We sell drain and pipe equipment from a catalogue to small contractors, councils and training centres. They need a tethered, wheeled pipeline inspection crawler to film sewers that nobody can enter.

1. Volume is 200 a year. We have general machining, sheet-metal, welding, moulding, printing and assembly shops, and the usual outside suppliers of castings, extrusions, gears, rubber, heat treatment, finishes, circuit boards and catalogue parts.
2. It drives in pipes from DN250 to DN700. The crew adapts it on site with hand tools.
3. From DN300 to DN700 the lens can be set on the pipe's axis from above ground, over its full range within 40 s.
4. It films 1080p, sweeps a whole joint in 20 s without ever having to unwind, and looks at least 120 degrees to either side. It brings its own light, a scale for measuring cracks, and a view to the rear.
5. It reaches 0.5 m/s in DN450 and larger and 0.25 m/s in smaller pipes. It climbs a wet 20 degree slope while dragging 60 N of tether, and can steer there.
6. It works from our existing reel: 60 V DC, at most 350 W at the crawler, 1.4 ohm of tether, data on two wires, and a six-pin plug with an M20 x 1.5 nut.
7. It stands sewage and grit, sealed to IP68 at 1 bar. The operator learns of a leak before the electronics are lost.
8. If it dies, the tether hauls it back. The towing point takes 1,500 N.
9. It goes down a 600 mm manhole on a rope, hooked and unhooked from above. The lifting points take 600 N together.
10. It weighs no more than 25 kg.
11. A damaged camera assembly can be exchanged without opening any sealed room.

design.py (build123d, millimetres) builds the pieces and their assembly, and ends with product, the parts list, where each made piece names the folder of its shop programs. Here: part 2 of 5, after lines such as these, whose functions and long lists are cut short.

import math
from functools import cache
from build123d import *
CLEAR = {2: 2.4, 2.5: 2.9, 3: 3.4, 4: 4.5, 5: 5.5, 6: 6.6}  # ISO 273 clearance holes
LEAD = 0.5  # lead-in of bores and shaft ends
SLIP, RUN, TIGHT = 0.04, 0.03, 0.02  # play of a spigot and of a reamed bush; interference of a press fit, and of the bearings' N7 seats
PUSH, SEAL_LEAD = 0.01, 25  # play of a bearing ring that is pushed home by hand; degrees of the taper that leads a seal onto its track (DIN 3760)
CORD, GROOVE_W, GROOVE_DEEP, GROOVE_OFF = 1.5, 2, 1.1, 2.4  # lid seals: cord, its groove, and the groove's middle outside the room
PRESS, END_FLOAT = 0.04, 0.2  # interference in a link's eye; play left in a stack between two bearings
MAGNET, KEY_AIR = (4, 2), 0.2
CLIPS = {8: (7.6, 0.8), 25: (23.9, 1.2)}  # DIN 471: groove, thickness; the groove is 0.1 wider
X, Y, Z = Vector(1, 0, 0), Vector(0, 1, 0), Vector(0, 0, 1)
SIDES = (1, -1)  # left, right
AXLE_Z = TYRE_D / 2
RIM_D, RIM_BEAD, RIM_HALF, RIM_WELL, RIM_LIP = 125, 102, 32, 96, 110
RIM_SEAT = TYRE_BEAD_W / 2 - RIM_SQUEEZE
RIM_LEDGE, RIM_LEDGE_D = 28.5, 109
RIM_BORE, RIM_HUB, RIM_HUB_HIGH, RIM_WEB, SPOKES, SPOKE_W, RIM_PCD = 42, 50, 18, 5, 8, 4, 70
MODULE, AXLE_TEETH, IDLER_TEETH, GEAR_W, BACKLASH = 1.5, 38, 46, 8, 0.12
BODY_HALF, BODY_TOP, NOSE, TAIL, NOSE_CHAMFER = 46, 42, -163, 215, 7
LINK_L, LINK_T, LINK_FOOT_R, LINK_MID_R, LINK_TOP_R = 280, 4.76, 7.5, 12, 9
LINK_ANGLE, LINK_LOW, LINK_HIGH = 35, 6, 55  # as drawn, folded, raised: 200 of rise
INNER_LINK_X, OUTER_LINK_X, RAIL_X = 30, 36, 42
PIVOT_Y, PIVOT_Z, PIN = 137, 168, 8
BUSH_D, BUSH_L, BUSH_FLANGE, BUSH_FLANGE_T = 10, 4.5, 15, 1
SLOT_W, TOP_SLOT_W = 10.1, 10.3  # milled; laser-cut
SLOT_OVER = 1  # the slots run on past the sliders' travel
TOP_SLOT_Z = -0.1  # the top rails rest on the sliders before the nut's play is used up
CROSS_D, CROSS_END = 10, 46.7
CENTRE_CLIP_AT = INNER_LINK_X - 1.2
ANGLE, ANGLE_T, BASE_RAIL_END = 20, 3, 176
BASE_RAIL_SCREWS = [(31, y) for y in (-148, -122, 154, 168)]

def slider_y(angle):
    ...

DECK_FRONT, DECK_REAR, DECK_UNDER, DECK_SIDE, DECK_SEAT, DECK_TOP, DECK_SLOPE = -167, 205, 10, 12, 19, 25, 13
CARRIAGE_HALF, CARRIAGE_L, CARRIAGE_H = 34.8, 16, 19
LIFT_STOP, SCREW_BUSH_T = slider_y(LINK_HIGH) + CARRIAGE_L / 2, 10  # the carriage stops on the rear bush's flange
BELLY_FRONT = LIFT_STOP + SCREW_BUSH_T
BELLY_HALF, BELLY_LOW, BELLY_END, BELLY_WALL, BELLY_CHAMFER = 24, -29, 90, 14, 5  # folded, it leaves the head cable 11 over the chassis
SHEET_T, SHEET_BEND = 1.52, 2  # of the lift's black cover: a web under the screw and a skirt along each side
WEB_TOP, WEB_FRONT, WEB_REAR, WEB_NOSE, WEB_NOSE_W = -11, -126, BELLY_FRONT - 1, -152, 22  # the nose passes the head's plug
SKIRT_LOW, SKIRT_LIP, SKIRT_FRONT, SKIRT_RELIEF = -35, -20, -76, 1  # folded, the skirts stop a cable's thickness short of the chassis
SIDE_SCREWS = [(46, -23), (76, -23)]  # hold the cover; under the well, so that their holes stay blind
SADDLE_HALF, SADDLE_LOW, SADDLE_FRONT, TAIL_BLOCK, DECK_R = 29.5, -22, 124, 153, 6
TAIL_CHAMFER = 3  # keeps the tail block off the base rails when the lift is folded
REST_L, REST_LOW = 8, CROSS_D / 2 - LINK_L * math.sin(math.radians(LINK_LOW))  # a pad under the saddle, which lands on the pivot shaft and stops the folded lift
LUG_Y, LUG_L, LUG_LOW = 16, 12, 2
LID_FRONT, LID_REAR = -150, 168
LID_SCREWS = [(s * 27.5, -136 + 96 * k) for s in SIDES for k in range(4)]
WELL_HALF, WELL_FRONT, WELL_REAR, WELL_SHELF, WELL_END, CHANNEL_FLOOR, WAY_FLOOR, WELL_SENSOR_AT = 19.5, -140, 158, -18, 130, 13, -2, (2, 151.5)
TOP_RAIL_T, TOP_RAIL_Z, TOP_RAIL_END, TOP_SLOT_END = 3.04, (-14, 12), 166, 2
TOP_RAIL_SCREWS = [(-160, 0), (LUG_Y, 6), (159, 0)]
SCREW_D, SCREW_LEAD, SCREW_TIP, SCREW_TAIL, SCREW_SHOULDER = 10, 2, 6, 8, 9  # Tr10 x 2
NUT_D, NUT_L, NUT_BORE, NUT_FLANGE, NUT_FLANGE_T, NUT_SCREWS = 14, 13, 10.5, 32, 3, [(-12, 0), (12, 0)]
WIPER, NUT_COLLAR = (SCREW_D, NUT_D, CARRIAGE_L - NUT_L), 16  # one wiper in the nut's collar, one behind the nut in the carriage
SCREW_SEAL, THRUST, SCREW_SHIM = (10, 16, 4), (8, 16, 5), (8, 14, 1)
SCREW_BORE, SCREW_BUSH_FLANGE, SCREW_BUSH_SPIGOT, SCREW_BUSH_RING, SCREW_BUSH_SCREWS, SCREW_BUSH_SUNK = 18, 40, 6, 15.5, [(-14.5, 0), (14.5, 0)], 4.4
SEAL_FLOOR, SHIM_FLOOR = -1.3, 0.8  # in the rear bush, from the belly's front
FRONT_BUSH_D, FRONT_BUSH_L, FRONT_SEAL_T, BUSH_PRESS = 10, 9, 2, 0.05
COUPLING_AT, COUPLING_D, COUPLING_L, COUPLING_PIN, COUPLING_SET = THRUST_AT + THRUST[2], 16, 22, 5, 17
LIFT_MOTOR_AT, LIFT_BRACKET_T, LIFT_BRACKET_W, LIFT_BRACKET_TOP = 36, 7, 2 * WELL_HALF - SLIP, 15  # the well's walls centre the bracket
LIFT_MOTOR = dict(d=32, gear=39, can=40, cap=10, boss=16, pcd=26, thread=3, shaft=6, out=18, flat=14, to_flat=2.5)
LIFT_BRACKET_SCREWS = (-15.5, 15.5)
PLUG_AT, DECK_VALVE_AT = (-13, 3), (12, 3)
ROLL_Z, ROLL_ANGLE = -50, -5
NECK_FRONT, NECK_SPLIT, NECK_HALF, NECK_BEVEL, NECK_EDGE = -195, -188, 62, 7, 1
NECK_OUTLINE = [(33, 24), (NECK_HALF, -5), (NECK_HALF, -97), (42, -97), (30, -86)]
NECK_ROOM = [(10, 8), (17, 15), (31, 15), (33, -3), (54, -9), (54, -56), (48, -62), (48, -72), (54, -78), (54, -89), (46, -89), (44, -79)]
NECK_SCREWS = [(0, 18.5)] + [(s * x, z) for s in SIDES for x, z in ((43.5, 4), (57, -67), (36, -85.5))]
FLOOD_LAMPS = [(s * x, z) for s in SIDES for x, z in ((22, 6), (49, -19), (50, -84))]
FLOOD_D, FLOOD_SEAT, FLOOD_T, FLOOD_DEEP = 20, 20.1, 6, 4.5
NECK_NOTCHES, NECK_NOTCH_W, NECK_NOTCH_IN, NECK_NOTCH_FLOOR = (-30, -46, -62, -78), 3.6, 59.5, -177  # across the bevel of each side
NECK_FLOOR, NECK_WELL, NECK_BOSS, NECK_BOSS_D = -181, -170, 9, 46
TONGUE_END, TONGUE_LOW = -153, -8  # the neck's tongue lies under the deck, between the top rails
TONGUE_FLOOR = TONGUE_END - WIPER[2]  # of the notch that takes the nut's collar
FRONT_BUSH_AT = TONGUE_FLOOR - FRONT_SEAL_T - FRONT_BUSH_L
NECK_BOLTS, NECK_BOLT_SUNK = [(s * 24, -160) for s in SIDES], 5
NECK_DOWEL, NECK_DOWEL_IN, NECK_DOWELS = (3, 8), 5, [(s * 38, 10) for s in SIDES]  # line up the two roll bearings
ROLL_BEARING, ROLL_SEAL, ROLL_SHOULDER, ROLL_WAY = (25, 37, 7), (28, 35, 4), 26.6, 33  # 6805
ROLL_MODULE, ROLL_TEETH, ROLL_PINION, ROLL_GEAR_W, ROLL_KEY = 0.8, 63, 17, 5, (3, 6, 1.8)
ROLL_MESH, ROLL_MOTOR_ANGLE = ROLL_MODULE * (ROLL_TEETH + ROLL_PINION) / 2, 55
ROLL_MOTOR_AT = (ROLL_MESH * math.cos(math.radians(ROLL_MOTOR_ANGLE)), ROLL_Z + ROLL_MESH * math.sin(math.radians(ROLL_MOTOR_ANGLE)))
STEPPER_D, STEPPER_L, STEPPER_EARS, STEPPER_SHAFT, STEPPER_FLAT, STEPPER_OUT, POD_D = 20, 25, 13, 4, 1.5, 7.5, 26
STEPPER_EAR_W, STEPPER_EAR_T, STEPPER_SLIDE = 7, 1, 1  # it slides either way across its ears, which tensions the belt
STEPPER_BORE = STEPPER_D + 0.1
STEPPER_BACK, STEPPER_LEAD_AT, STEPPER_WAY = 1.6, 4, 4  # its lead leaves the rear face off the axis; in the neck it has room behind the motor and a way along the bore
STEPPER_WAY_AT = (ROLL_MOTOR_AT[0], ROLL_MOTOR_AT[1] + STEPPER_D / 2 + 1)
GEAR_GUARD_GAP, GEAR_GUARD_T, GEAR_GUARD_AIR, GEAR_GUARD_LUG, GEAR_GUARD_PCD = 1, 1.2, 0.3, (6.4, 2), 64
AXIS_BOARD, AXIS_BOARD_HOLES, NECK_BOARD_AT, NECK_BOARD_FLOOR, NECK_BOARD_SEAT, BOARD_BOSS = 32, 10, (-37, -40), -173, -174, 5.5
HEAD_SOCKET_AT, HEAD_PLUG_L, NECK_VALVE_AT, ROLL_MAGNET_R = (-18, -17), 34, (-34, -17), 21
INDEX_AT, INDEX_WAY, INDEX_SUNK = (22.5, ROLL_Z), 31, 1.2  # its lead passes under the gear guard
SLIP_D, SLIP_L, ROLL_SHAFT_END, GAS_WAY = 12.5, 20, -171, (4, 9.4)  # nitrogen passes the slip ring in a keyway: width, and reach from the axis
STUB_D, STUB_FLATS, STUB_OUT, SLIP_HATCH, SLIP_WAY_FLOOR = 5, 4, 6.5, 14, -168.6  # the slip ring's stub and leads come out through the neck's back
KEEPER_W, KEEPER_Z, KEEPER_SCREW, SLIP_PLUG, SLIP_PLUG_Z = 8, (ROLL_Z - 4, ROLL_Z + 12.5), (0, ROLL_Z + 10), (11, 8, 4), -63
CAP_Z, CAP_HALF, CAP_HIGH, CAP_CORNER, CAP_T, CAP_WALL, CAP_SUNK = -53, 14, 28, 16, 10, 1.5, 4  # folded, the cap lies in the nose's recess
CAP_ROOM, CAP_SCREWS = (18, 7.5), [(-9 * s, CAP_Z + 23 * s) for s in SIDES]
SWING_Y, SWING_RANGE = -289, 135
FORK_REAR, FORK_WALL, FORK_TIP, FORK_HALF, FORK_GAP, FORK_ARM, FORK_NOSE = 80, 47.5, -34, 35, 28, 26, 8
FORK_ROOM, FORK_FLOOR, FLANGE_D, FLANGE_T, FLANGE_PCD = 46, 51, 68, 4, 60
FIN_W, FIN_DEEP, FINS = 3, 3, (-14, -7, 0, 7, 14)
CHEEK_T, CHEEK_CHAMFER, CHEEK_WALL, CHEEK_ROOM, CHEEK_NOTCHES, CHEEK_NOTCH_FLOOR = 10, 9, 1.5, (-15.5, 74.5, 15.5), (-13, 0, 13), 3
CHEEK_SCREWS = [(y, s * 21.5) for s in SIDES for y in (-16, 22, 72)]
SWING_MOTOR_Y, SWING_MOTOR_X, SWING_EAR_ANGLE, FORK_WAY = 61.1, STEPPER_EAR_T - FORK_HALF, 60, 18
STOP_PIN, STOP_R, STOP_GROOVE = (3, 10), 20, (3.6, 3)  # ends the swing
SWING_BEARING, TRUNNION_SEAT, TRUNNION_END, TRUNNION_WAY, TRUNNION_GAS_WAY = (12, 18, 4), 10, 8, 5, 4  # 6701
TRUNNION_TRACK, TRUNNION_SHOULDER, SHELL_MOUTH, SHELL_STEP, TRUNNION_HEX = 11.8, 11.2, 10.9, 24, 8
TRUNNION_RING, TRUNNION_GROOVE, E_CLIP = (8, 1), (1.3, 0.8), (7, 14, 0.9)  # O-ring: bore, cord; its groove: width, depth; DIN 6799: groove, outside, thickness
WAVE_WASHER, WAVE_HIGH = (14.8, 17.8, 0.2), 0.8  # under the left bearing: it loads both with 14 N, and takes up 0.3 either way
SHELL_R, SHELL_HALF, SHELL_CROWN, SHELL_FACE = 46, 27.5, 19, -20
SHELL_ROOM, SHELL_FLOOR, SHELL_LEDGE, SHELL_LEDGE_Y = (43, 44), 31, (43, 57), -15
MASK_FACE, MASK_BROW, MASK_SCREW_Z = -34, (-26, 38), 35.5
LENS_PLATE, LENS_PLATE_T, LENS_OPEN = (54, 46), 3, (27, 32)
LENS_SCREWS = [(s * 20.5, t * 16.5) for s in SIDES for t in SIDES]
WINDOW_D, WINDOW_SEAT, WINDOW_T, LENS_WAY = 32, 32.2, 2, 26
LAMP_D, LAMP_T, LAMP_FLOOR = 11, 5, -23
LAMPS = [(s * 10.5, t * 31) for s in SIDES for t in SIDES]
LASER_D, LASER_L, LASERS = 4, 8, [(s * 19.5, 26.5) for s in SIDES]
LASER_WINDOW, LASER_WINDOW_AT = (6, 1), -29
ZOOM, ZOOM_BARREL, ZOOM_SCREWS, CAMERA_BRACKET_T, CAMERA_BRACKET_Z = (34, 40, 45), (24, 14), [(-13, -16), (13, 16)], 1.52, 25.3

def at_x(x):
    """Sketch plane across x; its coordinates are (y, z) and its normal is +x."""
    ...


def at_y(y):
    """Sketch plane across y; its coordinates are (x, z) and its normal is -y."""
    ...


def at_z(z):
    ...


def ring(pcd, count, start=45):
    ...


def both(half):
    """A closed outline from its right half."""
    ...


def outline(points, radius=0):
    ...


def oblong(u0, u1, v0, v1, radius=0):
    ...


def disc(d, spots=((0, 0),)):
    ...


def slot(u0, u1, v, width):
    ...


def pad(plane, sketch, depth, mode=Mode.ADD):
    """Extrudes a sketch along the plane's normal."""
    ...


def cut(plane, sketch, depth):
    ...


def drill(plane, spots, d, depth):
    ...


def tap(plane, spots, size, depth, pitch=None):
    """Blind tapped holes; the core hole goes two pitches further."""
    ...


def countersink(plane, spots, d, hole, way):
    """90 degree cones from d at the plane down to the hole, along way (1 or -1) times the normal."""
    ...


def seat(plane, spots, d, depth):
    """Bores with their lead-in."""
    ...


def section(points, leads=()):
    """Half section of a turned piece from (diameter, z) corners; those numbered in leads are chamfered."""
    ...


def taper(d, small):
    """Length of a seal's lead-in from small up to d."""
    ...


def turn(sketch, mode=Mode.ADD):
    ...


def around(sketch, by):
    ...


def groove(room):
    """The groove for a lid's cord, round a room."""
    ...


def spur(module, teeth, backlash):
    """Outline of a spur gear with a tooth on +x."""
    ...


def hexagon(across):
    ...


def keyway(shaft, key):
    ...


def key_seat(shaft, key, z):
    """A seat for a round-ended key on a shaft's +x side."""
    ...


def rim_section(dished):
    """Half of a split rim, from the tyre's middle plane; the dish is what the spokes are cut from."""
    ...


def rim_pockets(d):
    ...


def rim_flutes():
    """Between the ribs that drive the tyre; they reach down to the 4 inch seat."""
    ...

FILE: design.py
def make_outer_rim():
    with BuildPart() as part:
        turn(rim_section(True))
        cut(at_z(0), rim_flutes(), RIM_SEAT)
        cut(at_z(RIM_WEB), rim_pockets(RIM_WELL), RIM_HALF)
        cut(at_z(RIM_LEDGE), rim_pockets(RIM_LEDGE_D), RIM_HALF)
        drill(at_z(0), ring(RIM_PCD, 4, 22.5), CLEAR[6], RIM_WEB)
    return part.part


def make_inner_rim():
    with BuildPart() as part:
        turn(rim_section(False))
        cut(at_z(0), rim_flutes(), RIM_SEAT)
        drill(at_z(0), ring(RIM_PCD, 4, -22.5), CLEAR[6], RIM_WEB)
    return part.part


# ================================================================ lift
def make_scissor_link():
    """From its middle eye, which takes a bush or the centre pin: the foot at -x is pressed on a cross shaft, the top at +x takes a bush."""
    half = LINK_L / 2
    with BuildPart() as part:
        with BuildSketch():
            for end, r in ((-half, LINK_FOOT_R), (half, LINK_TOP_R)):
                lean = (LINK_MID_R - r) / end
                touch = lambda x, radius, s: (x + radius * lean, s * radius * math.sqrt(1 - lean**2))
                add(outline([touch(0, LINK_MID_R, -1), touch(end, r, -1), touch(end, r, 1), touch(0, LINK_MID_R, 1)][:: 1 if end > 0 else -1]))
                with Locations((end, 0)):
                    Circle(r)
            Circle(LINK_MID_R)
        extrude(amount=LINK_T / 2, both=True)
        for x, d in ((-half, PIN), (0, BUSH_D), (half, BUSH_D)):
            drill(at_z(-LINK_T / 2), [(x, 0)], d, LINK_T)
    return part.part


def centre_pin_section():
    """z runs out from the crawler's middle plane. The head is pressed in the outer link; the inner link turns between it and the circlip."""
    (root, thick), d, head, tip = CLIPS[PIN], PIN - RUN, BUSH_D + PRESS, CENTRE_CLIP_AT - 1.5
    clip = [(d, CENTRE_CLIP_AT), (root, CENTRE_CLIP_AT), (root, CENTRE_CLIP_AT + thick + 0.1), (d, CENTRE_CLIP_AT + thick + 0.1)]
    return section([(0, tip), (d, tip), *clip, (d, OUTER_LINK_X), (head, OUTER_LINK_X), (head, OUTER_LINK_X + LINK_T), (0, OUTER_LINK_X + LINK_T)], (1, 7, 8))


def make_centre_pin():
    with BuildPart() as part:
        turn(centre_pin_section())
    return part.part


def cross_shaft_section(shoulder):
    """The links are pressed on knurled seats next to the shoulders; the ends run in bushes."""
    half = [(0, CROSS_END), (PIN - TIGHT, CROSS_END), (PIN - TIGHT, shoulder + LINK_T + 0.2), (PIN + PRESS, shoulder + LINK_T), (PIN + PRESS, shoulder), (CROSS_D, shoulder)]
    return section([(d, -z) for d, z in half] + half[::-1], (1, 10))


def cross_shaft(shoulder):
    with BuildPart() as part:
        turn(cross_shaft_section(shoulder))
        for s in SIDES:
            tap(at_z(s * CROSS_END), [(0, 0)], 5, -s * 9)
    return part.part


def make_slider_shaft():
    return cross_shaft(INNER_LINK_X)


def make_pivot_shaft():
    return cross_shaft(OUTER_LINK_X)


def base_slot(s):
    return slot(-s * (slider_y(LINK_LOW) - SLOT_OVER), -s * (slider_y(LINK_HIGH) + SLOT_OVER), PIVOT_Z - AXLE_Z - BODY_TOP, SLOT_W)


def base_rail(s):
    """An angle on the chassis' top, which is z = 0; s is its side. The left one is the right one's mirror image, and is put on turned about."""
    heel, high, screws = -RAIL_X - ANGLE_T, PIVOT_Z - AXLE_Z - BODY_TOP, [(-x, -s * y) for x, y in BASE_RAIL_SCREWS]
    with BuildPart() as part:
        legs = [(heel, 0), (heel + ANGLE, 0), (heel + ANGLE, ANGLE_T), (-RAIL_X, ANGLE_T), (-RAIL_X, ANGLE), (heel, ANGLE)]
        pad(at_y(-s * NOSE), outline(legs), s * (BASE_RAIL_END - NOSE))
        cut(at_x(heel), base_slot(s), ANGLE_T)
        drill(at_x(heel), [(-s * PIVOT_Y, high)], BUSH_D, ANGLE_T)
        drill(at_z(0), screws, CLEAR[4], ANGLE_T)
        countersink(at_z(ANGLE_T), screws, 8.96, CLEAR[4], -1)  # ISO 10642
    return part.part


def make_left_base_rail():
    return base_rail(1)


def make_right_base_rail():
    return base_rail(-1)


def make_top_rail():
    """x runs along the crawler."""
    with BuildPart() as part:
        pad(at_z(0), oblong(DECK_FRONT + 0.3, TOP_RAIL_END, *TOP_RAIL_Z, 2), TOP_RAIL_T)
        cut(at_z(0), slot(slider_y(LINK_LOW) - SLOT_OVER, TOP_SLOT_END, TOP_SLOT_Z, TOP_SLOT_W), TOP_RAIL_T)
        drill(at_z(0), [(PIVOT_Y, 0)], PIN + 0.4, TOP_RAIL_T)
        drill(at_z(0), TOP_RAIL_SCREWS, CLEAR[4], TOP_RAIL_T)
    return part.part


CARRIAGE_MAGNET = (14, 4.5)


def make_carriage():
    with BuildPart() as part:
        Box(2 * CARRIAGE_HALF, CARRIAGE_L, CARRIAGE_H)
        seat(at_y(-CARRIAGE_L / 2), [(0, 0)], NUT_D, -CARRIAGE_L)
        for s in SIDES:
            tap(at_x(s * CARRIAGE_HALF), [(0, 0)], 6, -s * 13)
        tap(at_y(-CARRIAGE_L / 2), NUT_SCREWS, 3, -6)
        drill(at_z(CARRIAGE_H / 2), [CARRIAGE_MAGNET], MAGNET[0] + 0.1, -MAGNET[1])  # magnet for the limit switches
    return part.part


def deck_well():
    return oblong(-WELL_HALF, WELL_HALF, WELL_FRONT, WELL_REAR, DECK_R)


def deck_section(low):
    top = RAIL_X - (DECK_TOP - DECK_SIDE)
    return outline(both([(RAIL_X, low), (RAIL_X, DECK_SIDE), (top, DECK_TOP)]))


def stepped_plan(half, start, steps):
    """Plan of the belly: half widths that change at given places, with the cutter's radius in the inside corners."""
    points, inside = [(half, start)], []
    for y, wider in steps:
        points += [(half, y), (wider, y)] if wider else [(half, y)]
        inside += [(min(half, wider), y)] if wider else []
        half = wider
    with BuildSketch() as sketch:
        add(outline(both(points)))
        fillet([v for v in sketch.vertices() if (round(abs(v.X), 3), round(v.Y, 3)) in inside], DECK_R)
    return sketch.sketch


def deck_underside():
    """What hangs under the deck, each with its plan and lowest face: belly, rest, saddle with the tail block, rail lugs."""
    neck = stepped_plan(BELLY_HALF, BELLY_END, [(SADDLE_FRONT - 8, SADDLE_HALF + 0.5), (SADDLE_FRONT, 0)]) & oblong(-SADDLE_HALF, SADDLE_HALF, 0, DECK_REAR)
    return [(oblong(-BELLY_HALF, BELLY_HALF, BELLY_FRONT, BELLY_END), BELLY_LOW),
            (oblong(-BELLY_HALF, BELLY_HALF, PIVOT_Y - REST_L / 2, PIVOT_Y + REST_L / 2), REST_LOW),
            (neck + stepped_plan(SADDLE_HALF, SADDLE_FRONT, [(TAIL_BLOCK, RAIL_X), (DECK_REAR, 0)]), SADDLE_LOW),
            (stepped_plan(BELLY_HALF, BELLY_FRONT, [(LUG_Y - LUG_L // 2, RAIL_X), (LUG_Y + LUG_L // 2, BELLY_HALF), (BELLY_END, 0)]), LUG_LOW)]


def deck_wells():
    """Rooms in the well, each with its plan and floor: the drive's shelf, the cables' way."""
    room = lambda front, rear: oblong(-WELL_HALF, WELL_HALF, front, rear, DECK_R)
    return [(room(BELLY_FRONT + BELLY_WALL, WELL_END), WELL_SHELF), (room(TAIL_BLOCK - 8, WELL_REAR), WAY_FLOOR)]


def make_upper_housing():
    """z = 0 at the upper pivots."""
    with BuildPart() as part:
        pad(at_y(DECK_REAR), deck_section(DECK_UNDER), DECK_REAR - DECK_FRONT)
        cut(at_x(-RAIL_X), outline([(DECK_REAR - DECK_SLOPE, DECK_TOP), (DECK_REAR, DECK_TOP - DECK_SLOPE), (DECK_REAR, DECK_TOP)]), 2 * RAIL_X)
        cut(at_z(DECK_SEAT), oblong(-RAIL_X, RAIL_X, LID_FRONT, LID_REAR), DECK_TOP)
        for plan, low in deck_underside():
            pad(at_z(DECK_UNDER), plan, low - DECK_UNDER)
        chamfer(part.edges().group_by(Axis.Z)[0].sort_by(Axis.Y)[0], BELLY_CHAMFER)  # leads the head cable under the belly
        chamfer([e for e in part.edges().filter_by(Axis.Y) if (round(abs(e.center().X), 3), round(e.center().Z, 3)) == (RAIL_X, SADDLE_LOW)], TAIL_CHAMFER)
        # the sealed well of the lift drive
        top = at_z(DECK_SEAT)
        cut(top, deck_well(), CHANNEL_FLOOR - DECK_SEAT)
        for plan, floor in deck_wells():
            cut(top, plan, floor - DECK_SEAT)
        cut(top, groove(deck_well()), -GROOVE_DEEP)
        tap(top, LID_SCREWS, 3, -6)
        tap(at_z(WELL_SHELF), [(x, LIFT_MOTOR_AT - LIFT_BRACKET_T / 2) for x in LIFT_BRACKET_SCREWS], 3, -8)
        seat(at_y(BELLY_FRONT), [(0, 0)], SCREW_BORE, -BELLY_WALL)
        tap(at_y(BELLY_FRONT), SCREW_BUSH_SCREWS, 4, -10)
        drill(at_z(DECK_TOP), NECK_BOLTS, CLEAR[5], DECK_UNDER - DECK_TOP)
        drill(at_z(DECK_TOP), NECK_BOLTS, 9.5, -NECK_BOLT_SUNK)
        for spot, thread in ((PLUG_AT, 12), (DECK_VALVE_AT, 8)):
            tap(at_y(DECK_REAR), [spot], thread, 10, pitch=1)
            drill(at_y(DECK_REAR), [spot], 6.5, DECK_REAR - WELL_REAR + DECK_R)
        for s in SIDES:
            tap(at_x(s * RAIL_X), TOP_RAIL_SCREWS[1:], 4, -s * 6)
            tap(at_x(s * SADDLE_HALF), [(PIVOT_Y, 0)], 6, -s * 13)
            tap(at_x(s * BELLY_HALF), SIDE_SCREWS, 4, -s * 9)
    return part.part


def make_upper_lid():
    with BuildPart() as part:
        pad(at_y(LID_REAR - 0.2), deck_section(DECK_UNDER) & oblong(-RAIL_X + 8, RAIL_X - 8, DECK_SEAT, DECK_TOP), LID_REAR - LID_FRONT - 0.4)
        drill(at_z(DECK_SEAT), LID_SCREWS, CLEAR[3], DECK_TOP)
        drill(at_z(DECK_TOP), LID_SCREWS, 6.5, -3)
    return part.part


WEB_HALF, SKIRT_TOP = BELLY_HALF - SHEET_BEND, WEB_TOP - SHEET_T - SHEET_BEND  # where the cover's bends begin and end


def cover_nose():
    return oblong(-WEB_NOSE_W / 2, WEB_NOSE_W / 2, WEB_NOSE, WEB_REAR, 3)


def cover_skirt():
    """A low lip beside the head cable's coil, then the full skirt, which runs on along the belly."""
    top, deep = SKIRT_TOP - SKIRT_RELIEF, SKIRT_LIP - SKIRT_LOW
    with BuildSketch() as sketch:
        add(outline([(WEB_FRONT, SKIRT_TOP), (WEB_FRONT, SKIRT_LIP), (SKIRT_FRONT, SKIRT_LIP), (SKIRT_FRONT + deep, SKIRT_LOW), (BELLY_END - deep, SKIRT_LOW),
                     (BELLY_END, SKIRT_LIP), (BELLY_END, top), (WEB_REAR, top), (WEB_REAR, SKIRT_TOP)]))
        fillet([v for v in sketch.vertices() if v.Y < top - 1], 3)
    return sketch.sketch


def make_lift_cover():
    """Keeps the wheels' spray off the lift screw, and the head cable away from the links."""
    channel = lambda more: oblong(-BELLY_HALF - more, BELLY_HALF + more, SKIRT_LOW, WEB_TOP - SHEET_T + more, SHEET_BEND + more)
    with BuildPart() as part:
        pad(at_y(WEB_REAR), (channel(SHEET_T) - channel(0)) & oblong(-RAIL_X, RAIL_X, SKIRT_TOP, 0), WEB_REAR - WEB_FRONT)
        pad(at_z(WEB_TOP), cover_nose(), -SHEET_T)
        for s in SIDES:
            pad(at_x(s * BELLY_HALF), cover_skirt(), s * SHEET_T)
        drill(at_x(-RAIL_X), SIDE_SCREWS, CLEAR[4], 2 * RAIL_X)
    return part.part


def lift_bracket_outline():
    half = LIFT_BRACKET_W / 2
    return outline(both([(half - LEAD, WELL_SHELF), (half, WELL_SHELF + LEAD), (half, LIFT_BRACKET_TOP)]))


def make_lift_bracket():
    """Its motor face lies on y = 0."""
    bolts = ring(LIFT_MOTOR["pcd"], 4)
    with BuildPart() as part:
        pad(at_y(0), lift_bracket_outline(), LIFT_BRACKET_T)
        drill(at_y(0), [(0, 0)], LIFT_MOTOR["boss"] + TIGHT, LIFT_BRACKET_T)
        drill(at_y(0), bolts, CLEAR[3], LIFT_BRACKET_T)
        drill(at_z(LIFT_BRACKET_TOP), [(x, -LIFT_BRACKET_T / 2) for x in LIFT_BRACKET_SCREWS], CLEAR[3], WELL_SHELF - LIFT_BRACKET_TOP)
    return part.part


def coupling_section():
    half, small = COUPLING_L / 2, LIFT_MOTOR["shaft"] + TIGHT
    return section([(SCREW_TAIL + TIGHT, 0), (COUPLING_D, 0), (COUPLING_D, COUPLING_L), (small, COUPLING_L), (small, half), (SCREW_TAIL + TIGHT, half)], (0, 1, 2, 3))


def make_coupling():
    """Pinned to the lift screw, set-screwed to the motor's flat."""
    with BuildPart() as part:
        turn(coupling_section())
        drill(at_x(-COUPLING_D / 2), [(0, COUPLING_PIN)], 3 - TIGHT, COUPLING_D)
        drill(at_x(0), [(0, COUPLING_SET)], 4, COUPLING_D)
    return part.part


def rear_bush_section():
    """z = 0 at the belly's front. It holds the screw's two seals and the shim that takes a push; the thrust bearing stands on its spigot."""
    d, bore, root, seal, shim, front = SCREW_BORE - SLIP, SCREW_TAIL + RUN, SCREW_BORE - 2 * GROOVE_DEEP, SCREW_SEAL[1], SCREW_SHIM[1] + 0.2, -SCREW_BUSH_T
    a, b = (SCREW_BUSH_SPIGOT - GROOVE_W) / 2, (SCREW_BUSH_SPIGOT + GROOVE_W) / 2
    return section([(seal, front), (SCREW_BUSH_FLANGE, front), (SCREW_BUSH_FLANGE, 0), (d, 0), (d, a), (root, a), (root, b), (d, b), (d, SCREW_BUSH_SPIGOT), (bore, SCREW_BUSH_SPIGOT),
                    (bore, SHIM_FLOOR), (shim, SHIM_FLOOR), (shim, SEAL_FLOOR), (seal, SEAL_FLOOR)], (0, 8))


def rear_bush_flat(s):
    """The flange's flats pass under the deck."""
    return oblong(-SCREW_BUSH_FLANGE / 2 - 6, SCREW_BUSH_FLANGE / 2 + 6, s * CARRIAGE_H / 2, s * (SCREW_BUSH_FLANGE / 2 + 6))


def make_rear_screw_bush():
    front = at_z(-SCREW_BUSH_T)
    with BuildPart() as part:
        turn(rear_bush_section())
        for s in SIDES:
            cut(front, rear_bush_flat(s), SCREW_BUSH_T)
        drill(front, SCREW_BUSH_SCREWS, CLEAR[4], SCREW_BUSH_T)
        drill(front, SCREW_BUSH_SCREWS, 8, SCREW_BUSH_SUNK)
    return part.part


def front_bush_section():
    d, bore = FRONT_BUSH_D + BUSH_PRESS, SCREW_TIP + RUN
    return section([(bore, 0), (d, 0), (d, FRONT_BUSH_L), (bore, FRONT_BUSH_L)], (1, 3))


def make_front_screw_bush():
    with BuildPart() as part:
        turn(front_bush_section())
    return part.part


# ================================================================ neck (z = 0 at the upper pivots)
def neck_outline():
    with BuildSketch() as sketch:
        add(outline(both(NECK_OUTLINE)))
        fillet([v for v in sketch.vertices() if abs(v.X) == NECK_HALF and v.Y < ROLL_Z], 12)
        fillet([v for v in sketch.vertices() if (round(abs(v.X), 3), round(v.Y, 3)) in NECK_OUTLINE], 9)
    return sketch.sketch


def neck_room():
    return outline(both(NECK_ROOM), 3.6)


ROLL_EARS = [(ROLL_MOTOR_AT[0] + u, ROLL_MOTOR_AT[1] + v) for u, v in ring(2 * STEPPER_EARS, 2, ROLL_MOTOR_ANGLE + 90)]
GEAR_GUARD_SCREWS = [(u, ROLL_Z + v) for angle in (100, -35) for u, v in ring(GEAR_GUARD_PCD, 1, angle)]
TONGUE_HALF = RAIL_X - 0.05
NECK_BOARD_SCREWS = [(NECK_BOARD_AT[0], NECK_BOARD_AT[1] + s * AXIS_BOARD_HOLES) for s in SIDES]


def neck_board_room():
    (u, v), half = NECK_BOARD_AT, AXIS_BOARD / 2 + 0.5
    return oblong(u - half, u + half, v - half, v + half, 3.6)


def slip_way():
    """Takes the flat lead from the board past the bearing and the shaft's end to the hatch, and lets the nitrogen through."""
    return slot(-21, -5, ROLL_Z, 7)


def index_way():
    return slot(INDEX_AT[0], INDEX_WAY, ROLL_Z, 5.5)


def neck_tongue():
    """The tongue, and the roll motor's pod that hangs from it."""
    (u, v), r = ROLL_MOTOR_AT, POD_D / 2
    with BuildSketch() as sketch:
        add(oblong(-TONGUE_HALF, TONGUE_HALF, TONGUE_LOW, DECK_UNDER))
        add(oblong(u - r, u + r, v, TONGUE_LOW))
        add(disc(POD_D, [ROLL_MOTOR_AT]))
        fillet([p for p in sketch.vertices() if abs(p.Y - TONGUE_LOW) < 0.01 and abs(p.X) < TONGUE_HALF - 1], DECK_R)
    return sketch.sketch


def tongue_notch():
    """Open below, so that it keeps no dirt."""
    return Rot(0, 0, 90) * slot(TONGUE_LOW / 2, 0, 0, NUT_COLLAR + 1)


def neck_notches(s):
    return Sketch() + [slot(s * NECK_NOTCH_IN, s * (NECK_HALF + 3), z, NECK_NOTCH_W) for z in NECK_NOTCHES]


def cap_room():
    width, half = CAP_ROOM
    return Pos(0, CAP_Z) * Rot(0, 0, 90) * slot(-half, half, 0, width)


def make_neck_case():
    centre = [(0, ROLL_Z)]
    with BuildPart() as part:
        pad(at_y(DECK_FRONT), neck_outline(), DECK_FRONT - NECK_SPLIT)
        for s in SIDES:
            cut(at_z(-100), outline([(s * (NECK_HALF - NECK_BEVEL), DECK_FRONT), (s * NECK_HALF, DECK_FRONT - NECK_BEVEL), (s * NECK_HALF, DECK_FRONT)]), 130)
            cut(at_y(DECK_FRONT), neck_notches(s), DECK_FRONT - NECK_NOTCH_FLOOR)
        pad(at_y(TONGUE_END), neck_tongue(), TONGUE_END - DECK_FRONT)
        chamfer(part.edges().group_by(Axis.Y)[-1], LEAD)
        cut(at_y(TONGUE_END), tongue_notch(), TONGUE_END - TONGUE_FLOOR)
        seat(at_y(TONGUE_FLOOR), [(0, 0)], FRONT_BUSH_D, TONGUE_FLOOR - FRONT_BUSH_AT)
        tap(at_z(DECK_UNDER), NECK_BOLTS, 5, -12)
        for s in SIDES:
            tap(at_x(s * TONGUE_HALF), TOP_RAIL_SCREWS[:1], 4, -s * 6)
        # inside
        face, floor = at_y(NECK_SPLIT), at_y(NECK_FLOOR)
        cut(face, neck_room(), NECK_SPLIT - NECK_FLOOR)
        cut(face, groove(neck_room()), -GROOVE_DEEP)
        cut(floor, neck_board_room(), NECK_FLOOR - NECK_BOARD_FLOOR)
        pad(at_y(NECK_BOARD_FLOOR), disc(BOARD_BOSS, NECK_BOARD_SCREWS), NECK_BOARD_FLOOR - NECK_BOARD_SEAT)
        seat(floor, centre, ROLL_BEARING[1] + PUSH, -ROLL_BEARING[2] - END_FLOAT)
        cut(floor, index_way(), -INDEX_SUNK)
        drill(floor, centre, ROLL_WAY, NECK_FLOOR - NECK_WELL)
        cut(floor, slip_way(), NECK_FLOOR - SLIP_WAY_FLOOR)
        drill(at_y(DECK_FRONT), centre, SLIP_HATCH, DECK_FRONT - NECK_WELL)
        drill(at_y(DECK_FRONT), [KEEPER_SCREW], 2, DECK_FRONT - NECK_WELL)  # M2
        tap(at_y(DECK_FRONT), CAP_SCREWS, 3, 7)
        drill(floor, [ROLL_MOTOR_AT], STEPPER_BORE, -STEPPER_L - STEPPER_BACK)
        drill(floor, [STEPPER_WAY_AT], STEPPER_WAY, -STEPPER_L - STEPPER_BACK)
        tap(floor, ROLL_EARS, 2, -5)
        tap(floor, GEAR_GUARD_SCREWS, 2.5, -5)
        tap(at_y(NECK_BOARD_SEAT), NECK_BOARD_SCREWS, 2.5, -4)
        tap(face, NECK_SCREWS, 3, -7)
        seat(face, NECK_DOWELS, NECK_DOWEL[0] - TIGHT, -NECK_DOWEL_IN)
        drill(at_y(DECK_FRONT), [HEAD_SOCKET_AT, NECK_VALVE_AT], 8, DECK_FRONT - NECK_FLOOR)  # M8 x 1
    return part.part


def cap_outline():
    """One corner is cut off for the motor's pod, and the opposite one like it."""
    half = [(-CAP_HALF, CAP_HIGH), (0, CAP_HIGH), (CAP_HALF, CAP_HIGH - CAP_CORNER)]
    return outline([(s * u, CAP_Z + s * v) for s in SIDES for u, v in half][::-1], 4)


def make_neck_cap():
    """Shuts the hatch at which the slip ring is keyed and plugged in. Its sealing face lies on y = 0."""
    with BuildPart() as part:
        pad(at_y(0), cap_outline(), -CAP_T)
        cut(at_y(0), cap_room(), CAP_WALL - CAP_T)
        cut(at_y(0), groove(cap_room()), -GROOVE_DEEP)
        drill(at_y(0), CAP_SCREWS, CLEAR[3], -CAP_T)
        drill(at_y(CAP_T), CAP_SCREWS, 6, CAP_SUNK)
    return part.part

def make_stub_keeper():
    """A fork that slides over the flats of the slip ring's stub and keeps it from turning."""
    (low, high), gap = KEEPER_Z, STUB_FLATS / 2 + 0.15
    with BuildPart() as part:
        pad(at_z(0), oblong(-KEEPER_W / 2, KEEPER_W / 2, low, high), SHEET_T)
        fillet(part.edges().filter_by(Axis.Z).group_by(Axis.Y)[-1], 2)
        cut(at_z(0), oblong(-gap, gap, low - 1, ROLL_Z + STUB_D / 2 + 0.5, 0.5), SHEET_T)
        drill(at_z(0), [KEEPER_SCREW], CLEAR[2], SHEET_T)
    return part.part


def make_neck_cover():
    centre, front, back = [(0, ROLL_Z)], at_y(NECK_FRONT), at_y(NECK_SPLIT)
    with BuildPart() as part:
        pad(back, neck_outline(), NECK_SPLIT - NECK_FRONT)
        chamfer(part.edges().group_by(Axis.Y)[0], NECK_EDGE)
        pad(front, disc(NECK_BOSS_D, centre), NECK_BOSS)
        seat(back, centre, ROLL_BEARING[1] - TIGHT, ROLL_BEARING[2])
        drill(back, centre, ROLL_WAY, 20)
        seat(at_y(NECK_FRONT - NECK_BOSS), centre, ROLL_SEAL[1], -2 * ROLL_SEAL[2])
        seat(back, NECK_DOWELS, NECK_DOWEL[0] + TIGHT, NECK_DOWEL[1] - NECK_DOWEL_IN + 1)
        drill(front, FLOOD_LAMPS, FLOOD_SEAT, -FLOOD_DEEP)
        drill(back, FLOOD_LAMPS, 3, 10)  # the lamps' leads
        drill(back, NECK_SCREWS, CLEAR[3], 10)
        drill(front, NECK_SCREWS, 6, -3)
        drill(back, [ROLL_MOTOR_AT], 6, 2)  # clears the motor's shaft
    return part.part


def round_the_gears(gap):
    """The outline that lies a gap outside the teeth of the roll gear and its pinion."""
    return disc(ROLL_MODULE * (ROLL_TEETH + 2) + 2 * gap, [(0, ROLL_Z)]) + disc(ROLL_MODULE * (ROLL_PINION + 2) + 2 * gap, [ROLL_MOTOR_AT])


def make_gear_guard():
    """A wall round both gears, and a floor between them and the board: it keeps every lead out of the teeth."""
    floor, air, outside, (lug, lug_t) = at_y(NECK_FLOOR), GEAR_GUARD_AIR, round_the_gears(GEAR_GUARD_GAP + GEAR_GUARD_T), GEAR_GUARD_LUG
    ears = Pos(*ROLL_MOTOR_AT) * Rot(0, 0, ROLL_MOTOR_ANGLE + 90) * (slot(-STEPPER_EARS, STEPPER_EARS, 0, STEPPER_EAR_W + 2 * air) + disc(STEPPER_D + 2 * air))
    with BuildPart() as part:
        pad(floor, outside, NECK_FLOOR - NECK_SPLIT - air)
        for u, v in GEAR_GUARD_SCREWS:
            pad(floor, Pos(0, ROLL_Z) * Rot(0, 0, math.degrees(math.atan2(v - ROLL_Z, u))) * slot(0, GEAR_GUARD_PCD / 2, 0, lug), lug_t)
        cut(floor, round_the_gears(GEAR_GUARD_GAP), NECK_FLOOR - NECK_SPLIT)
        cut(floor, ears, STEPPER_EAR_T + air)
        drill(floor, GEAR_GUARD_SCREWS, CLEAR[2.5], lug_t)
        pad(floor, outside & Sketch([around(neck_board_room(), -air)]), -GEAR_GUARD_T)
    return part.part


ROLL_FACE = SWING_Y + FORK_REAR  # where the roll shaft's flange meets the fork
ROLL_KEY_AT, ROLL_CLIP_AT = (NECK_SPLIT + NECK_FLOOR) / 2 - ROLL_FACE, NECK_FLOOR + ROLL_BEARING[2] - ROLL_FACE
ROLL_SPIGOT, ROLL_BOARD_BOSS, ROLL_POSTS = 1, 3.5, ring(2 * AXIS_BOARD_HOLES, 2, 90)  # the fork's board stands on two posts, and the slip ring's lead passes under it


def roll_shaft_section():
    """z = 0 at the fork's rear face, and runs rearward."""
    d, end, bore, pilot, shoulder = ROLL_BEARING[0], ROLL_SHAFT_END - ROLL_FACE, SLIP_D + 0.1, FORK_ROOM - SLIP, NECK_SPLIT - ROLL_BEARING[2] - ROLL_FACE
    root, thick = CLIPS[d]
    clip = [(d, ROLL_CLIP_AT), (root, ROLL_CLIP_AT), (root, ROLL_CLIP_AT + thick + 0.1), (d, ROLL_CLIP_AT + thick + 0.1)]
    return section([(bore, -ROLL_BOARD_BOSS), (26, -ROLL_BOARD_BOSS), (26, -ROLL_SPIGOT), (pilot, -ROLL_SPIGOT), (pilot, 0), (FLANGE_D, 0), (FLANGE_D, FLANGE_T),
                    (ROLL_SEAL[0], FLANGE_T), (ROLL_SEAL[0], shoulder - taper(ROLL_SEAL[0], ROLL_SHOULDER)), (ROLL_SHOULDER, shoulder), (d, shoulder), *clip, (d, end), (bore, end)], (3, 6, 15, 16))


def gas_way():
    """Lies opposite the key."""
    width, reach = GAS_WAY
    return oblong(-reach, 0, -width / 2, width / 2)


def make_roll_shaft():
    with BuildPart() as part:
        turn(roll_shaft_section())
        cut(at_z(-ROLL_BOARD_BOSS), disc(FORK_ROOM) - disc(BOARD_BOSS, ROLL_POSTS), ROLL_BOARD_BOSS - ROLL_SPIGOT)
        cut(at_z(-ROLL_SPIGOT), gas_way(), ROLL_SHAFT_END - ROLL_FACE + ROLL_SPIGOT)
        key_seat(ROLL_BEARING[0], ROLL_KEY, ROLL_KEY_AT)
        drill(at_z(0), ring(FLANGE_PCD, 4), CLEAR[3], FLANGE_T)
        tap(at_z(-ROLL_BOARD_BOSS), ROLL_POSTS, 2.5, 5)
    return part.part


ROLL_GEAR_L, ROLL_GEAR_AT, ROLL_HUB = NECK_FLOOR - NECK_SPLIT, 0.5, 28.5


def roll_gear_section():
    tip, bore = ROLL_MODULE * (ROLL_TEETH + 2), ROLL_BEARING[0] + TIGHT
    return section([(bore, 0), (ROLL_HUB, 0), (ROLL_HUB, ROLL_GEAR_AT), (tip, ROLL_GEAR_AT), (tip, ROLL_GEAR_AT + ROLL_GEAR_W), (ROLL_HUB, ROLL_GEAR_AT + ROLL_GEAR_W), (ROLL_HUB, ROLL_GEAR_L), (bore, ROLL_GEAR_L)], (0,))


def make_roll_gear():
    """Its hub spaces the two bearings."""
    with BuildPart() as part:
        pad(at_z(ROLL_GEAR_AT), spur(ROLL_MODULE, ROLL_TEETH, BACKLASH), ROLL_GEAR_W)
        pad(at_z(0), disc(ROLL_HUB), ROLL_GEAR_L)
        seat(at_z(0), [(0, 0)], ROLL_BEARING[0] + TIGHT, ROLL_GEAR_L)
        cut(at_z(0), keyway(ROLL_BEARING[0], ROLL_KEY), ROLL_GEAR_L)
        drill(at_z(ROLL_GEAR_AT + ROLL_GEAR_W), [(0, -ROLL_MAGNET_R)], MAGNET[0] + 0.1, -MAGNET[1])  # index magnet
    return part.part


def d_bore():
    """Grips a stepper's shaft and its flat."""
    return disc(STEPPER_SHAFT - TIGHT) & oblong(-STEPPER_SHAFT, STEPPER_FLAT, -STEPPER_SHAFT, STEPPER_SHAFT)


def roll_pinion_section():
    tip, bore = ROLL_MODULE * (ROLL_PINION + 2), 2 * STEPPER_FLAT
    return section([(bore, 0), (tip, 0), (tip, ROLL_GEAR_W), (bore, ROLL_GEAR_W)])


def make_roll_pinion():
    with BuildPart() as part:
        pad(at_z(0), spur(ROLL_MODULE, ROLL_PINION, BACKLASH), ROLL_GEAR_W)
        cut(at_z(0), d_bore(), ROLL_GEAR_W)
    return part.part


# ================================================================ head (the origin is where roll and swing axes cross)
def cheek_room():
    return oblong(CHEEK_ROOM[0], CHEEK_ROOM[1], -CHEEK_ROOM[2], CHEEK_ROOM[2], 4.2)


def cheek_outline():
    return outline([(FORK_TIP, FORK_NOSE - FORK_ARM), (FORK_TIP + FORK_NOSE, -FORK_ARM), (FORK_REAR, -FORK_ARM), (FORK_REAR, FORK_ARM), (FORK_TIP + FORK_NOSE, FORK_ARM), (FORK_TIP, FORK_ARM - FORK_NOSE)])


SWING_EARS = [(SWING_MOTOR_Y + u, v) for u, v in ring(2 * STEPPER_EARS, 2, SWING_EAR_ANGLE)]
SWING_RING_D, SWING_RING_DEEP, SWING_WAY = TRUNNION_TRACK + 2 * GROOVE_DEEP + 0.4, 2, TRUNNION_TRACK + 0.3  # a turning seal is squeezed less: 13 %
SWING_MOTOR_END = SWING_MOTOR_X + STEPPER_L + 1


def swing_motor_rooms():
    """For the stepper's case and for its ears, with room to slide."""
    place = Pos(SWING_MOTOR_Y, 0) * Rot(0, 0, SWING_EAR_ANGLE)
    return place * Rot(0, 0, 90) * slot(-STEPPER_SLIDE, STEPPER_SLIDE, 0, STEPPER_BORE), place * slot(-STEPPER_EARS, STEPPER_EARS, 0, STEPPER_EAR_W + 2 * STEPPER_SLIDE + 0.2)


def fork_gap():
    return oblong(-FORK_GAP, FORK_GAP, 2 * FORK_TIP, FORK_WALL, 6)


def make_fork():
    slope = FORK_HALF - FORK_ARM
    with BuildPart() as part:
        pad(at_x(-FORK_HALF), cheek_outline(), 2 * FORK_HALF)
        pad(at_y(FORK_REAR), outline(both([(FORK_ARM, -FORK_HALF), (FORK_HALF, -FORK_ARM), (FORK_HALF, FORK_ARM), (FORK_ARM, FORK_HALF)])), FORK_REAR - FORK_WALL)
        cut(at_z(-FORK_HALF), fork_gap(), 2 * FORK_HALF)
        for s in SIDES:
            cut(at_x(-FORK_HALF), outline([(FORK_WALL, s * FORK_ARM), (FORK_WALL + slope, s * FORK_HALF), (FORK_WALL, s * FORK_HALF)]), 2 * FORK_HALF)
            for x in FINS:
                cut(at_z(s * FORK_HALF), oblong(x - FIN_W / 2, x + FIN_W / 2, FORK_WALL, FORK_REAR), -s * FIN_DEEP)
        # inside
        rear = at_y(FORK_REAR)
        seat(rear, [(0, 0)], FORK_ROOM, FORK_REAR - FORK_FLOOR)
        cut(rear, groove(disc(FORK_ROOM)), GROOVE_DEEP)
        tap(rear, ring(FLANGE_PCD, 4), 3, 7)
        case, ears = swing_motor_rooms()
        cut(at_x(-FORK_HALF), case, SWING_MOTOR_END + FORK_HALF)
        cut(at_x(-FORK_HALF), ears, STEPPER_EAR_T)
        tap(at_x(SWING_MOTOR_X), SWING_EARS, 2, 5)
        drill(at_x(FORK_HALF), [(SWING_MOTOR_Y, 0)], FORK_WAY, -FORK_HALF / 2)
        drill(at_x(-FORK_HALF), [(0, 0)], SWING_WAY, 2 * FORK_HALF)
        seat(at_x(-FORK_HALF), [(STOP_R, 0)], STOP_PIN[0] - TIGHT, FORK_HALF - FORK_GAP)
        for s in SIDES:
            face = at_x(s * FORK_HALF)
            seat(face, [(0, 0)], SWING_BEARING[1] + PUSH, -s * SWING_BEARING[2])
            seat(face.offset(-s * SWING_BEARING[2]), [(0, 0)], SWING_RING_D, -s * SWING_RING_DEEP)
            cut(face, groove(cheek_room()), -s * GROOVE_DEEP)
            tap(face, CHEEK_SCREWS, 2.5, -s * 4.8)
    return part.part


def cheek_notch(v):
    return slot(FORK_TIP - 3, FORK_TIP + CHEEK_CHAMFER + 2, v, 3.6)


def make_cheek_cover():
    """Its sealing face lies on z = 0; x runs rearward."""
    land = CHEEK_T - CHEEK_CHAMFER
    with BuildPart() as part:
        pad(at_z(0), cheek_outline(), CHEEK_T)
        pad(at_x(FORK_TIP), outline(both([(FORK_ARM, 0), (FORK_ARM, land), (FORK_ARM - CHEEK_CHAMFER, CHEEK_T)])), FORK_REAR - FORK_TIP, Mode.INTERSECT)
        cut(at_y(FORK_ARM), outline([(FORK_TIP, land), (FORK_TIP + CHEEK_CHAMFER, CHEEK_T), (FORK_TIP, CHEEK_T)]), 2 * FORK_ARM)
        for v in CHEEK_NOTCHES:
            cut(at_z(CHEEK_NOTCH_FLOOR), cheek_notch(v), CHEEK_T)
        cut(at_z(0), cheek_room(), CHEEK_T - CHEEK_WALL)
        drill(at_z(0), CHEEK_SCREWS, CLEAR[2.5], CHEEK_T)
        drill(at_z(2), CHEEK_SCREWS, 5, CHEEK_T)
    return part.part


TRUNNION_CLIP_AT = SHELL_ROOM[0] / 2 - E_CLIP[2]
TRUNNION_START, TRUNNION_RING_AT, TRUNNION_TIP = TRUNNION_CLIP_AT - 1.2, SHELL_STEP + 0.7, FORK_HALF + CHEEK_T - CHEEK_WALL - 0.5
TRUNNION_COLLAR, RING_MAGNET = (13.5, 1), (TRUNNION_END, 16, 3)
MAGNET_AT = FORK_HALF + WAVE_HIGH + TRUNNION_COLLAR[1]
CABLE_TRUNNION_TIP = MAGNET_AT + RING_MAGNET[2]


def trunnion_section(cable):
    """z runs out from the head's middle. It slides into the shell, where a hexagon drives it and an E-clip holds it, and comes out again by hand.
    Bearing, seals and pulley or magnet are put on first, on the bench: the bearing passes clear of the seal's track, and the seal climbs a taper.
    Both trunnions are hollow, so that the camera's room shares the head's nitrogen."""
    d, (collar, collar_t), (wide, deep) = SWING_BEARING[0], TRUNNION_COLLAR, TRUNNION_GROOVE
    bore, end, tip, out = (TRUNNION_WAY, CABLE_TRUNNION_TIP, TRUNNION_END - SLIP, FORK_HALF + WAVE_HIGH) if cable else (TRUNNION_GAS_WAY, TRUNNION_TIP, TRUNNION_END + PRESS, FORK_HALF)
    pilot, corners, land, root = TRUNNION_HEX - SLIP, TRUNNION_HEX + 1.1, TRUNNION_SEAT - RUN, TRUNNION_SEAT - 2 * deep
    a, b, step, shoulder, ring_at = TRUNNION_CLIP_AT, TRUNNION_CLIP_AT + E_CLIP[2] + 0.05, SHELL_STEP + 0.1, SHELL_HALF + 0.1, out - SWING_BEARING[2]
    clip = [(pilot, a), (E_CLIP[0], a), (E_CLIP[0], b), (pilot, b), (pilot, b + 0.1), (corners, b + 0.5), (corners, step)]
    seal = [(land, step), (land, TRUNNION_RING_AT), (root, TRUNNION_RING_AT), (root, TRUNNION_RING_AT + wide), (land, TRUNNION_RING_AT + wide), (land, shoulder)]
    track = [(TRUNNION_SHOULDER, shoulder), (TRUNNION_TRACK, shoulder + taper(TRUNNION_TRACK, TRUNNION_SHOULDER)), (TRUNNION_TRACK, ring_at), (d, ring_at + 0.2)]
    return section([(bore, TRUNNION_START), (pilot, TRUNNION_START), *clip, *seal, *track, (d, out), (collar, out), (collar, out + collar_t), (tip, out + collar_t), (tip, end), (bore, end)], (1, 23))


def trunnion(cable):
    with BuildPart() as part:
        turn(trunnion_section(cable))
        cut(at_z(TRUNNION_START), disc(TRUNNION_SEAT) - hexagon(TRUNNION_HEX - SLIP), SHELL_STEP + 0.1 - TRUNNION_START)
    return part.part


def make_drive_trunnion():
    return trunnion(False)


def make_cable_trunnion():
    return trunnion(True)


def shell_section():
    """The finned drum, about z. A taper leads each trunnion's O-ring into its bore."""
    d, edge = 2 * SHELL_R, 2 * (SHELL_R - SHELL_HALF + SHELL_CROWN)
    fins = [p for x in FINS for p in ((d, x - FIN_W / 2), (d - 2 * FIN_DEEP, x - FIN_W / 2), (d - 2 * FIN_DEEP, x + FIN_W / 2), (d, x + FIN_W / 2))]
    end = [(d, SHELL_CROWN), (edge, SHELL_HALF), (SHELL_MOUTH, SHELL_HALF), (TRUNNION_SEAT, SHELL_HALF - taper(SHELL_MOUTH, TRUNNION_SEAT)), (TRUNNION_SEAT, SHELL_STEP), (TRUNNION_HEX - 0.2, SHELL_STEP)]
    return section([(e, -z) for e, z in reversed(end)] + fins + end)


def shell_room():
    return oblong(-SHELL_ROOM[0] / 2, SHELL_ROOM[0] / 2, -SHELL_ROOM[1] / 2, SHELL_ROOM[1] / 2, 6)


def shell_ledge():
    return oblong(-SHELL_LEDGE[0] / 2, SHELL_LEDGE[0] / 2, -SHELL_LEDGE[1] / 2, SHELL_LEDGE[1] / 2, 3.6)


def stop_groove():
    """Its ends meet the fork's pin at the ends of the swing."""
    half = SWING_RANGE - math.degrees((STOP_GROOVE[0] - STOP_PIN[0]) / 2 / STOP_R)
    with BuildSketch() as sketch:
        with BuildLine(mode=Mode.PRIVATE) as middle:
            CenterArc((0, 0), STOP_R, -half, 2 * half)
        SlotArc(middle.edge(), STOP_GROOVE[0])
    return sketch.sketch


def make_camera_shell():
    with BuildPart() as part:
        revolve(Plane(origin=(0, 0, 0), x_dir=Y, z_dir=-Z) * shell_section(), Axis.X)
        face = at_y(SHELL_FACE)
        cut(face, oblong(-SHELL_R, SHELL_R, -SHELL_R, SHELL_R), SHELL_R)
        # inside
        cut(at_x(-SHELL_STEP), hexagon(TRUNNION_HEX), 2 * SHELL_STEP)
        cut(at_x(-SHELL_HALF), stop_groove(), STOP_GROOVE[1])
        cut(face, shell_room(), SHELL_FACE - SHELL_FLOOR)
        cut(face, shell_ledge(), SHELL_FACE - SHELL_LEDGE_Y)
        cut(face, groove(shell_ledge()), -GROOVE_DEEP)
        tap(at_y(SHELL_LEDGE_Y), [(0, s * CAMERA_BRACKET_Z) for s in SIDES], 2.5, -6)
        tap(face, [(0, s * MASK_SCREW_Z) for s in SIDES], 3, -6)
    return part.part


MASK_HIGH = math.sqrt(SHELL_R**2 - SHELL_FACE**2)


def mask_outline():
    corner = MASK_HIGH - (SHELL_HALF - SHELL_CROWN) - 1
    return outline(both([(SHELL_CROWN, -MASK_HIGH), (SHELL_HALF, -corner), (SHELL_HALF, corner), (SHELL_CROWN, MASK_HIGH)]))


def make_lamp_mask():
    front, back = at_y(MASK_FACE), at_y(SHELL_FACE)
    side = [(SHELL_FACE, MASK_HIGH), (SHELL_FACE - 1, MASK_HIGH), MASK_BROW, (MASK_FACE, LENS_PLATE[1] / 2)]
    screws = [(0, s * MASK_SCREW_Z) for s in SIDES]
    with BuildPart() as part:
        pad(back, mask_outline(), SHELL_FACE - MASK_FACE)
        pad(at_x(-SHELL_HALF), outline(side + [(y, -z) for y, z in reversed(side)]), 2 * SHELL_HALF, Mode.INTERSECT)
        drill(back, [(0, 0)], LENS_WAY, 20)
        drill(front, [(0, 0)], WINDOW_SEAT, -WINDOW_T - GROOVE_DEEP)
        tap(front, LENS_SCREWS, 2.5, -6)
        drill(at_y(LAMP_FLOOR), LAMPS, LAMP_D + 0.1, 20)
        drill(back, [(x, math.copysign(27, z)) for x, z in LAMPS], 2.5, 5)  # the lamps' leads
        drill(back, LASERS, LASER_D + TIGHT, 20)
        drill(at_y(LASER_WINDOW_AT), LASERS, LASER_WINDOW[0] + 0.1, 20)
        drill(back, screws, CLEAR[3], 20)
        drill(at_y(LAMP_FLOOR), screws, 6, 20)
    return part.part


def lens_plate_outline():
    return oblong(-LENS_PLATE[0] / 2, LENS_PLATE[0] / 2, -LENS_PLATE[1] / 2, LENS_PLATE[1] / 2, 1.5)


def make_lens_plate():
    with BuildPart() as part:
        pad(at_z(0), lens_plate_outline(), LENS_PLATE_T)
        drill(at_z(0), [(0, 0)], LENS_OPEN[0], LENS_PLATE_T)
        countersink(at_z(LENS_PLATE_T), [(0, 0)], LENS_OPEN[1], LENS_OPEN[0], -1)
        drill(at_z(0), LENS_SCREWS, CLEAR[2.5], LENS_PLATE_T)
        drill(at_z(LENS_PLATE_T), LENS_SCREWS, 5.2, -1.4)
    return part.part


def make_camera_bracket():
    w, h, ear = ZOOM[0] / 2, ZOOM[1] / 2, CAMERA_BRACKET_Z + 2.9
    with BuildPart() as part:
        pad(at_z(0), outline(both([(4, -ear), (4, -h), (w, -h), (w, h), (4, h), (4, ear)]), 1.5), CAMERA_BRACKET_T)
        drill(at_z(0), [(0, 0)], ZOOM_BARREL[0] + 1, CAMERA_BRACKET_T)
        drill(at_z(0), ZOOM_SCREWS, CLEAR[2], CAMERA_BRACKET_T)
        drill(at_z(0), [(0, s * CAMERA_BRACKET_Z) for s in SIDES], CLEAR[2.5], CAMERA_BRACKET_T)
    return part.part
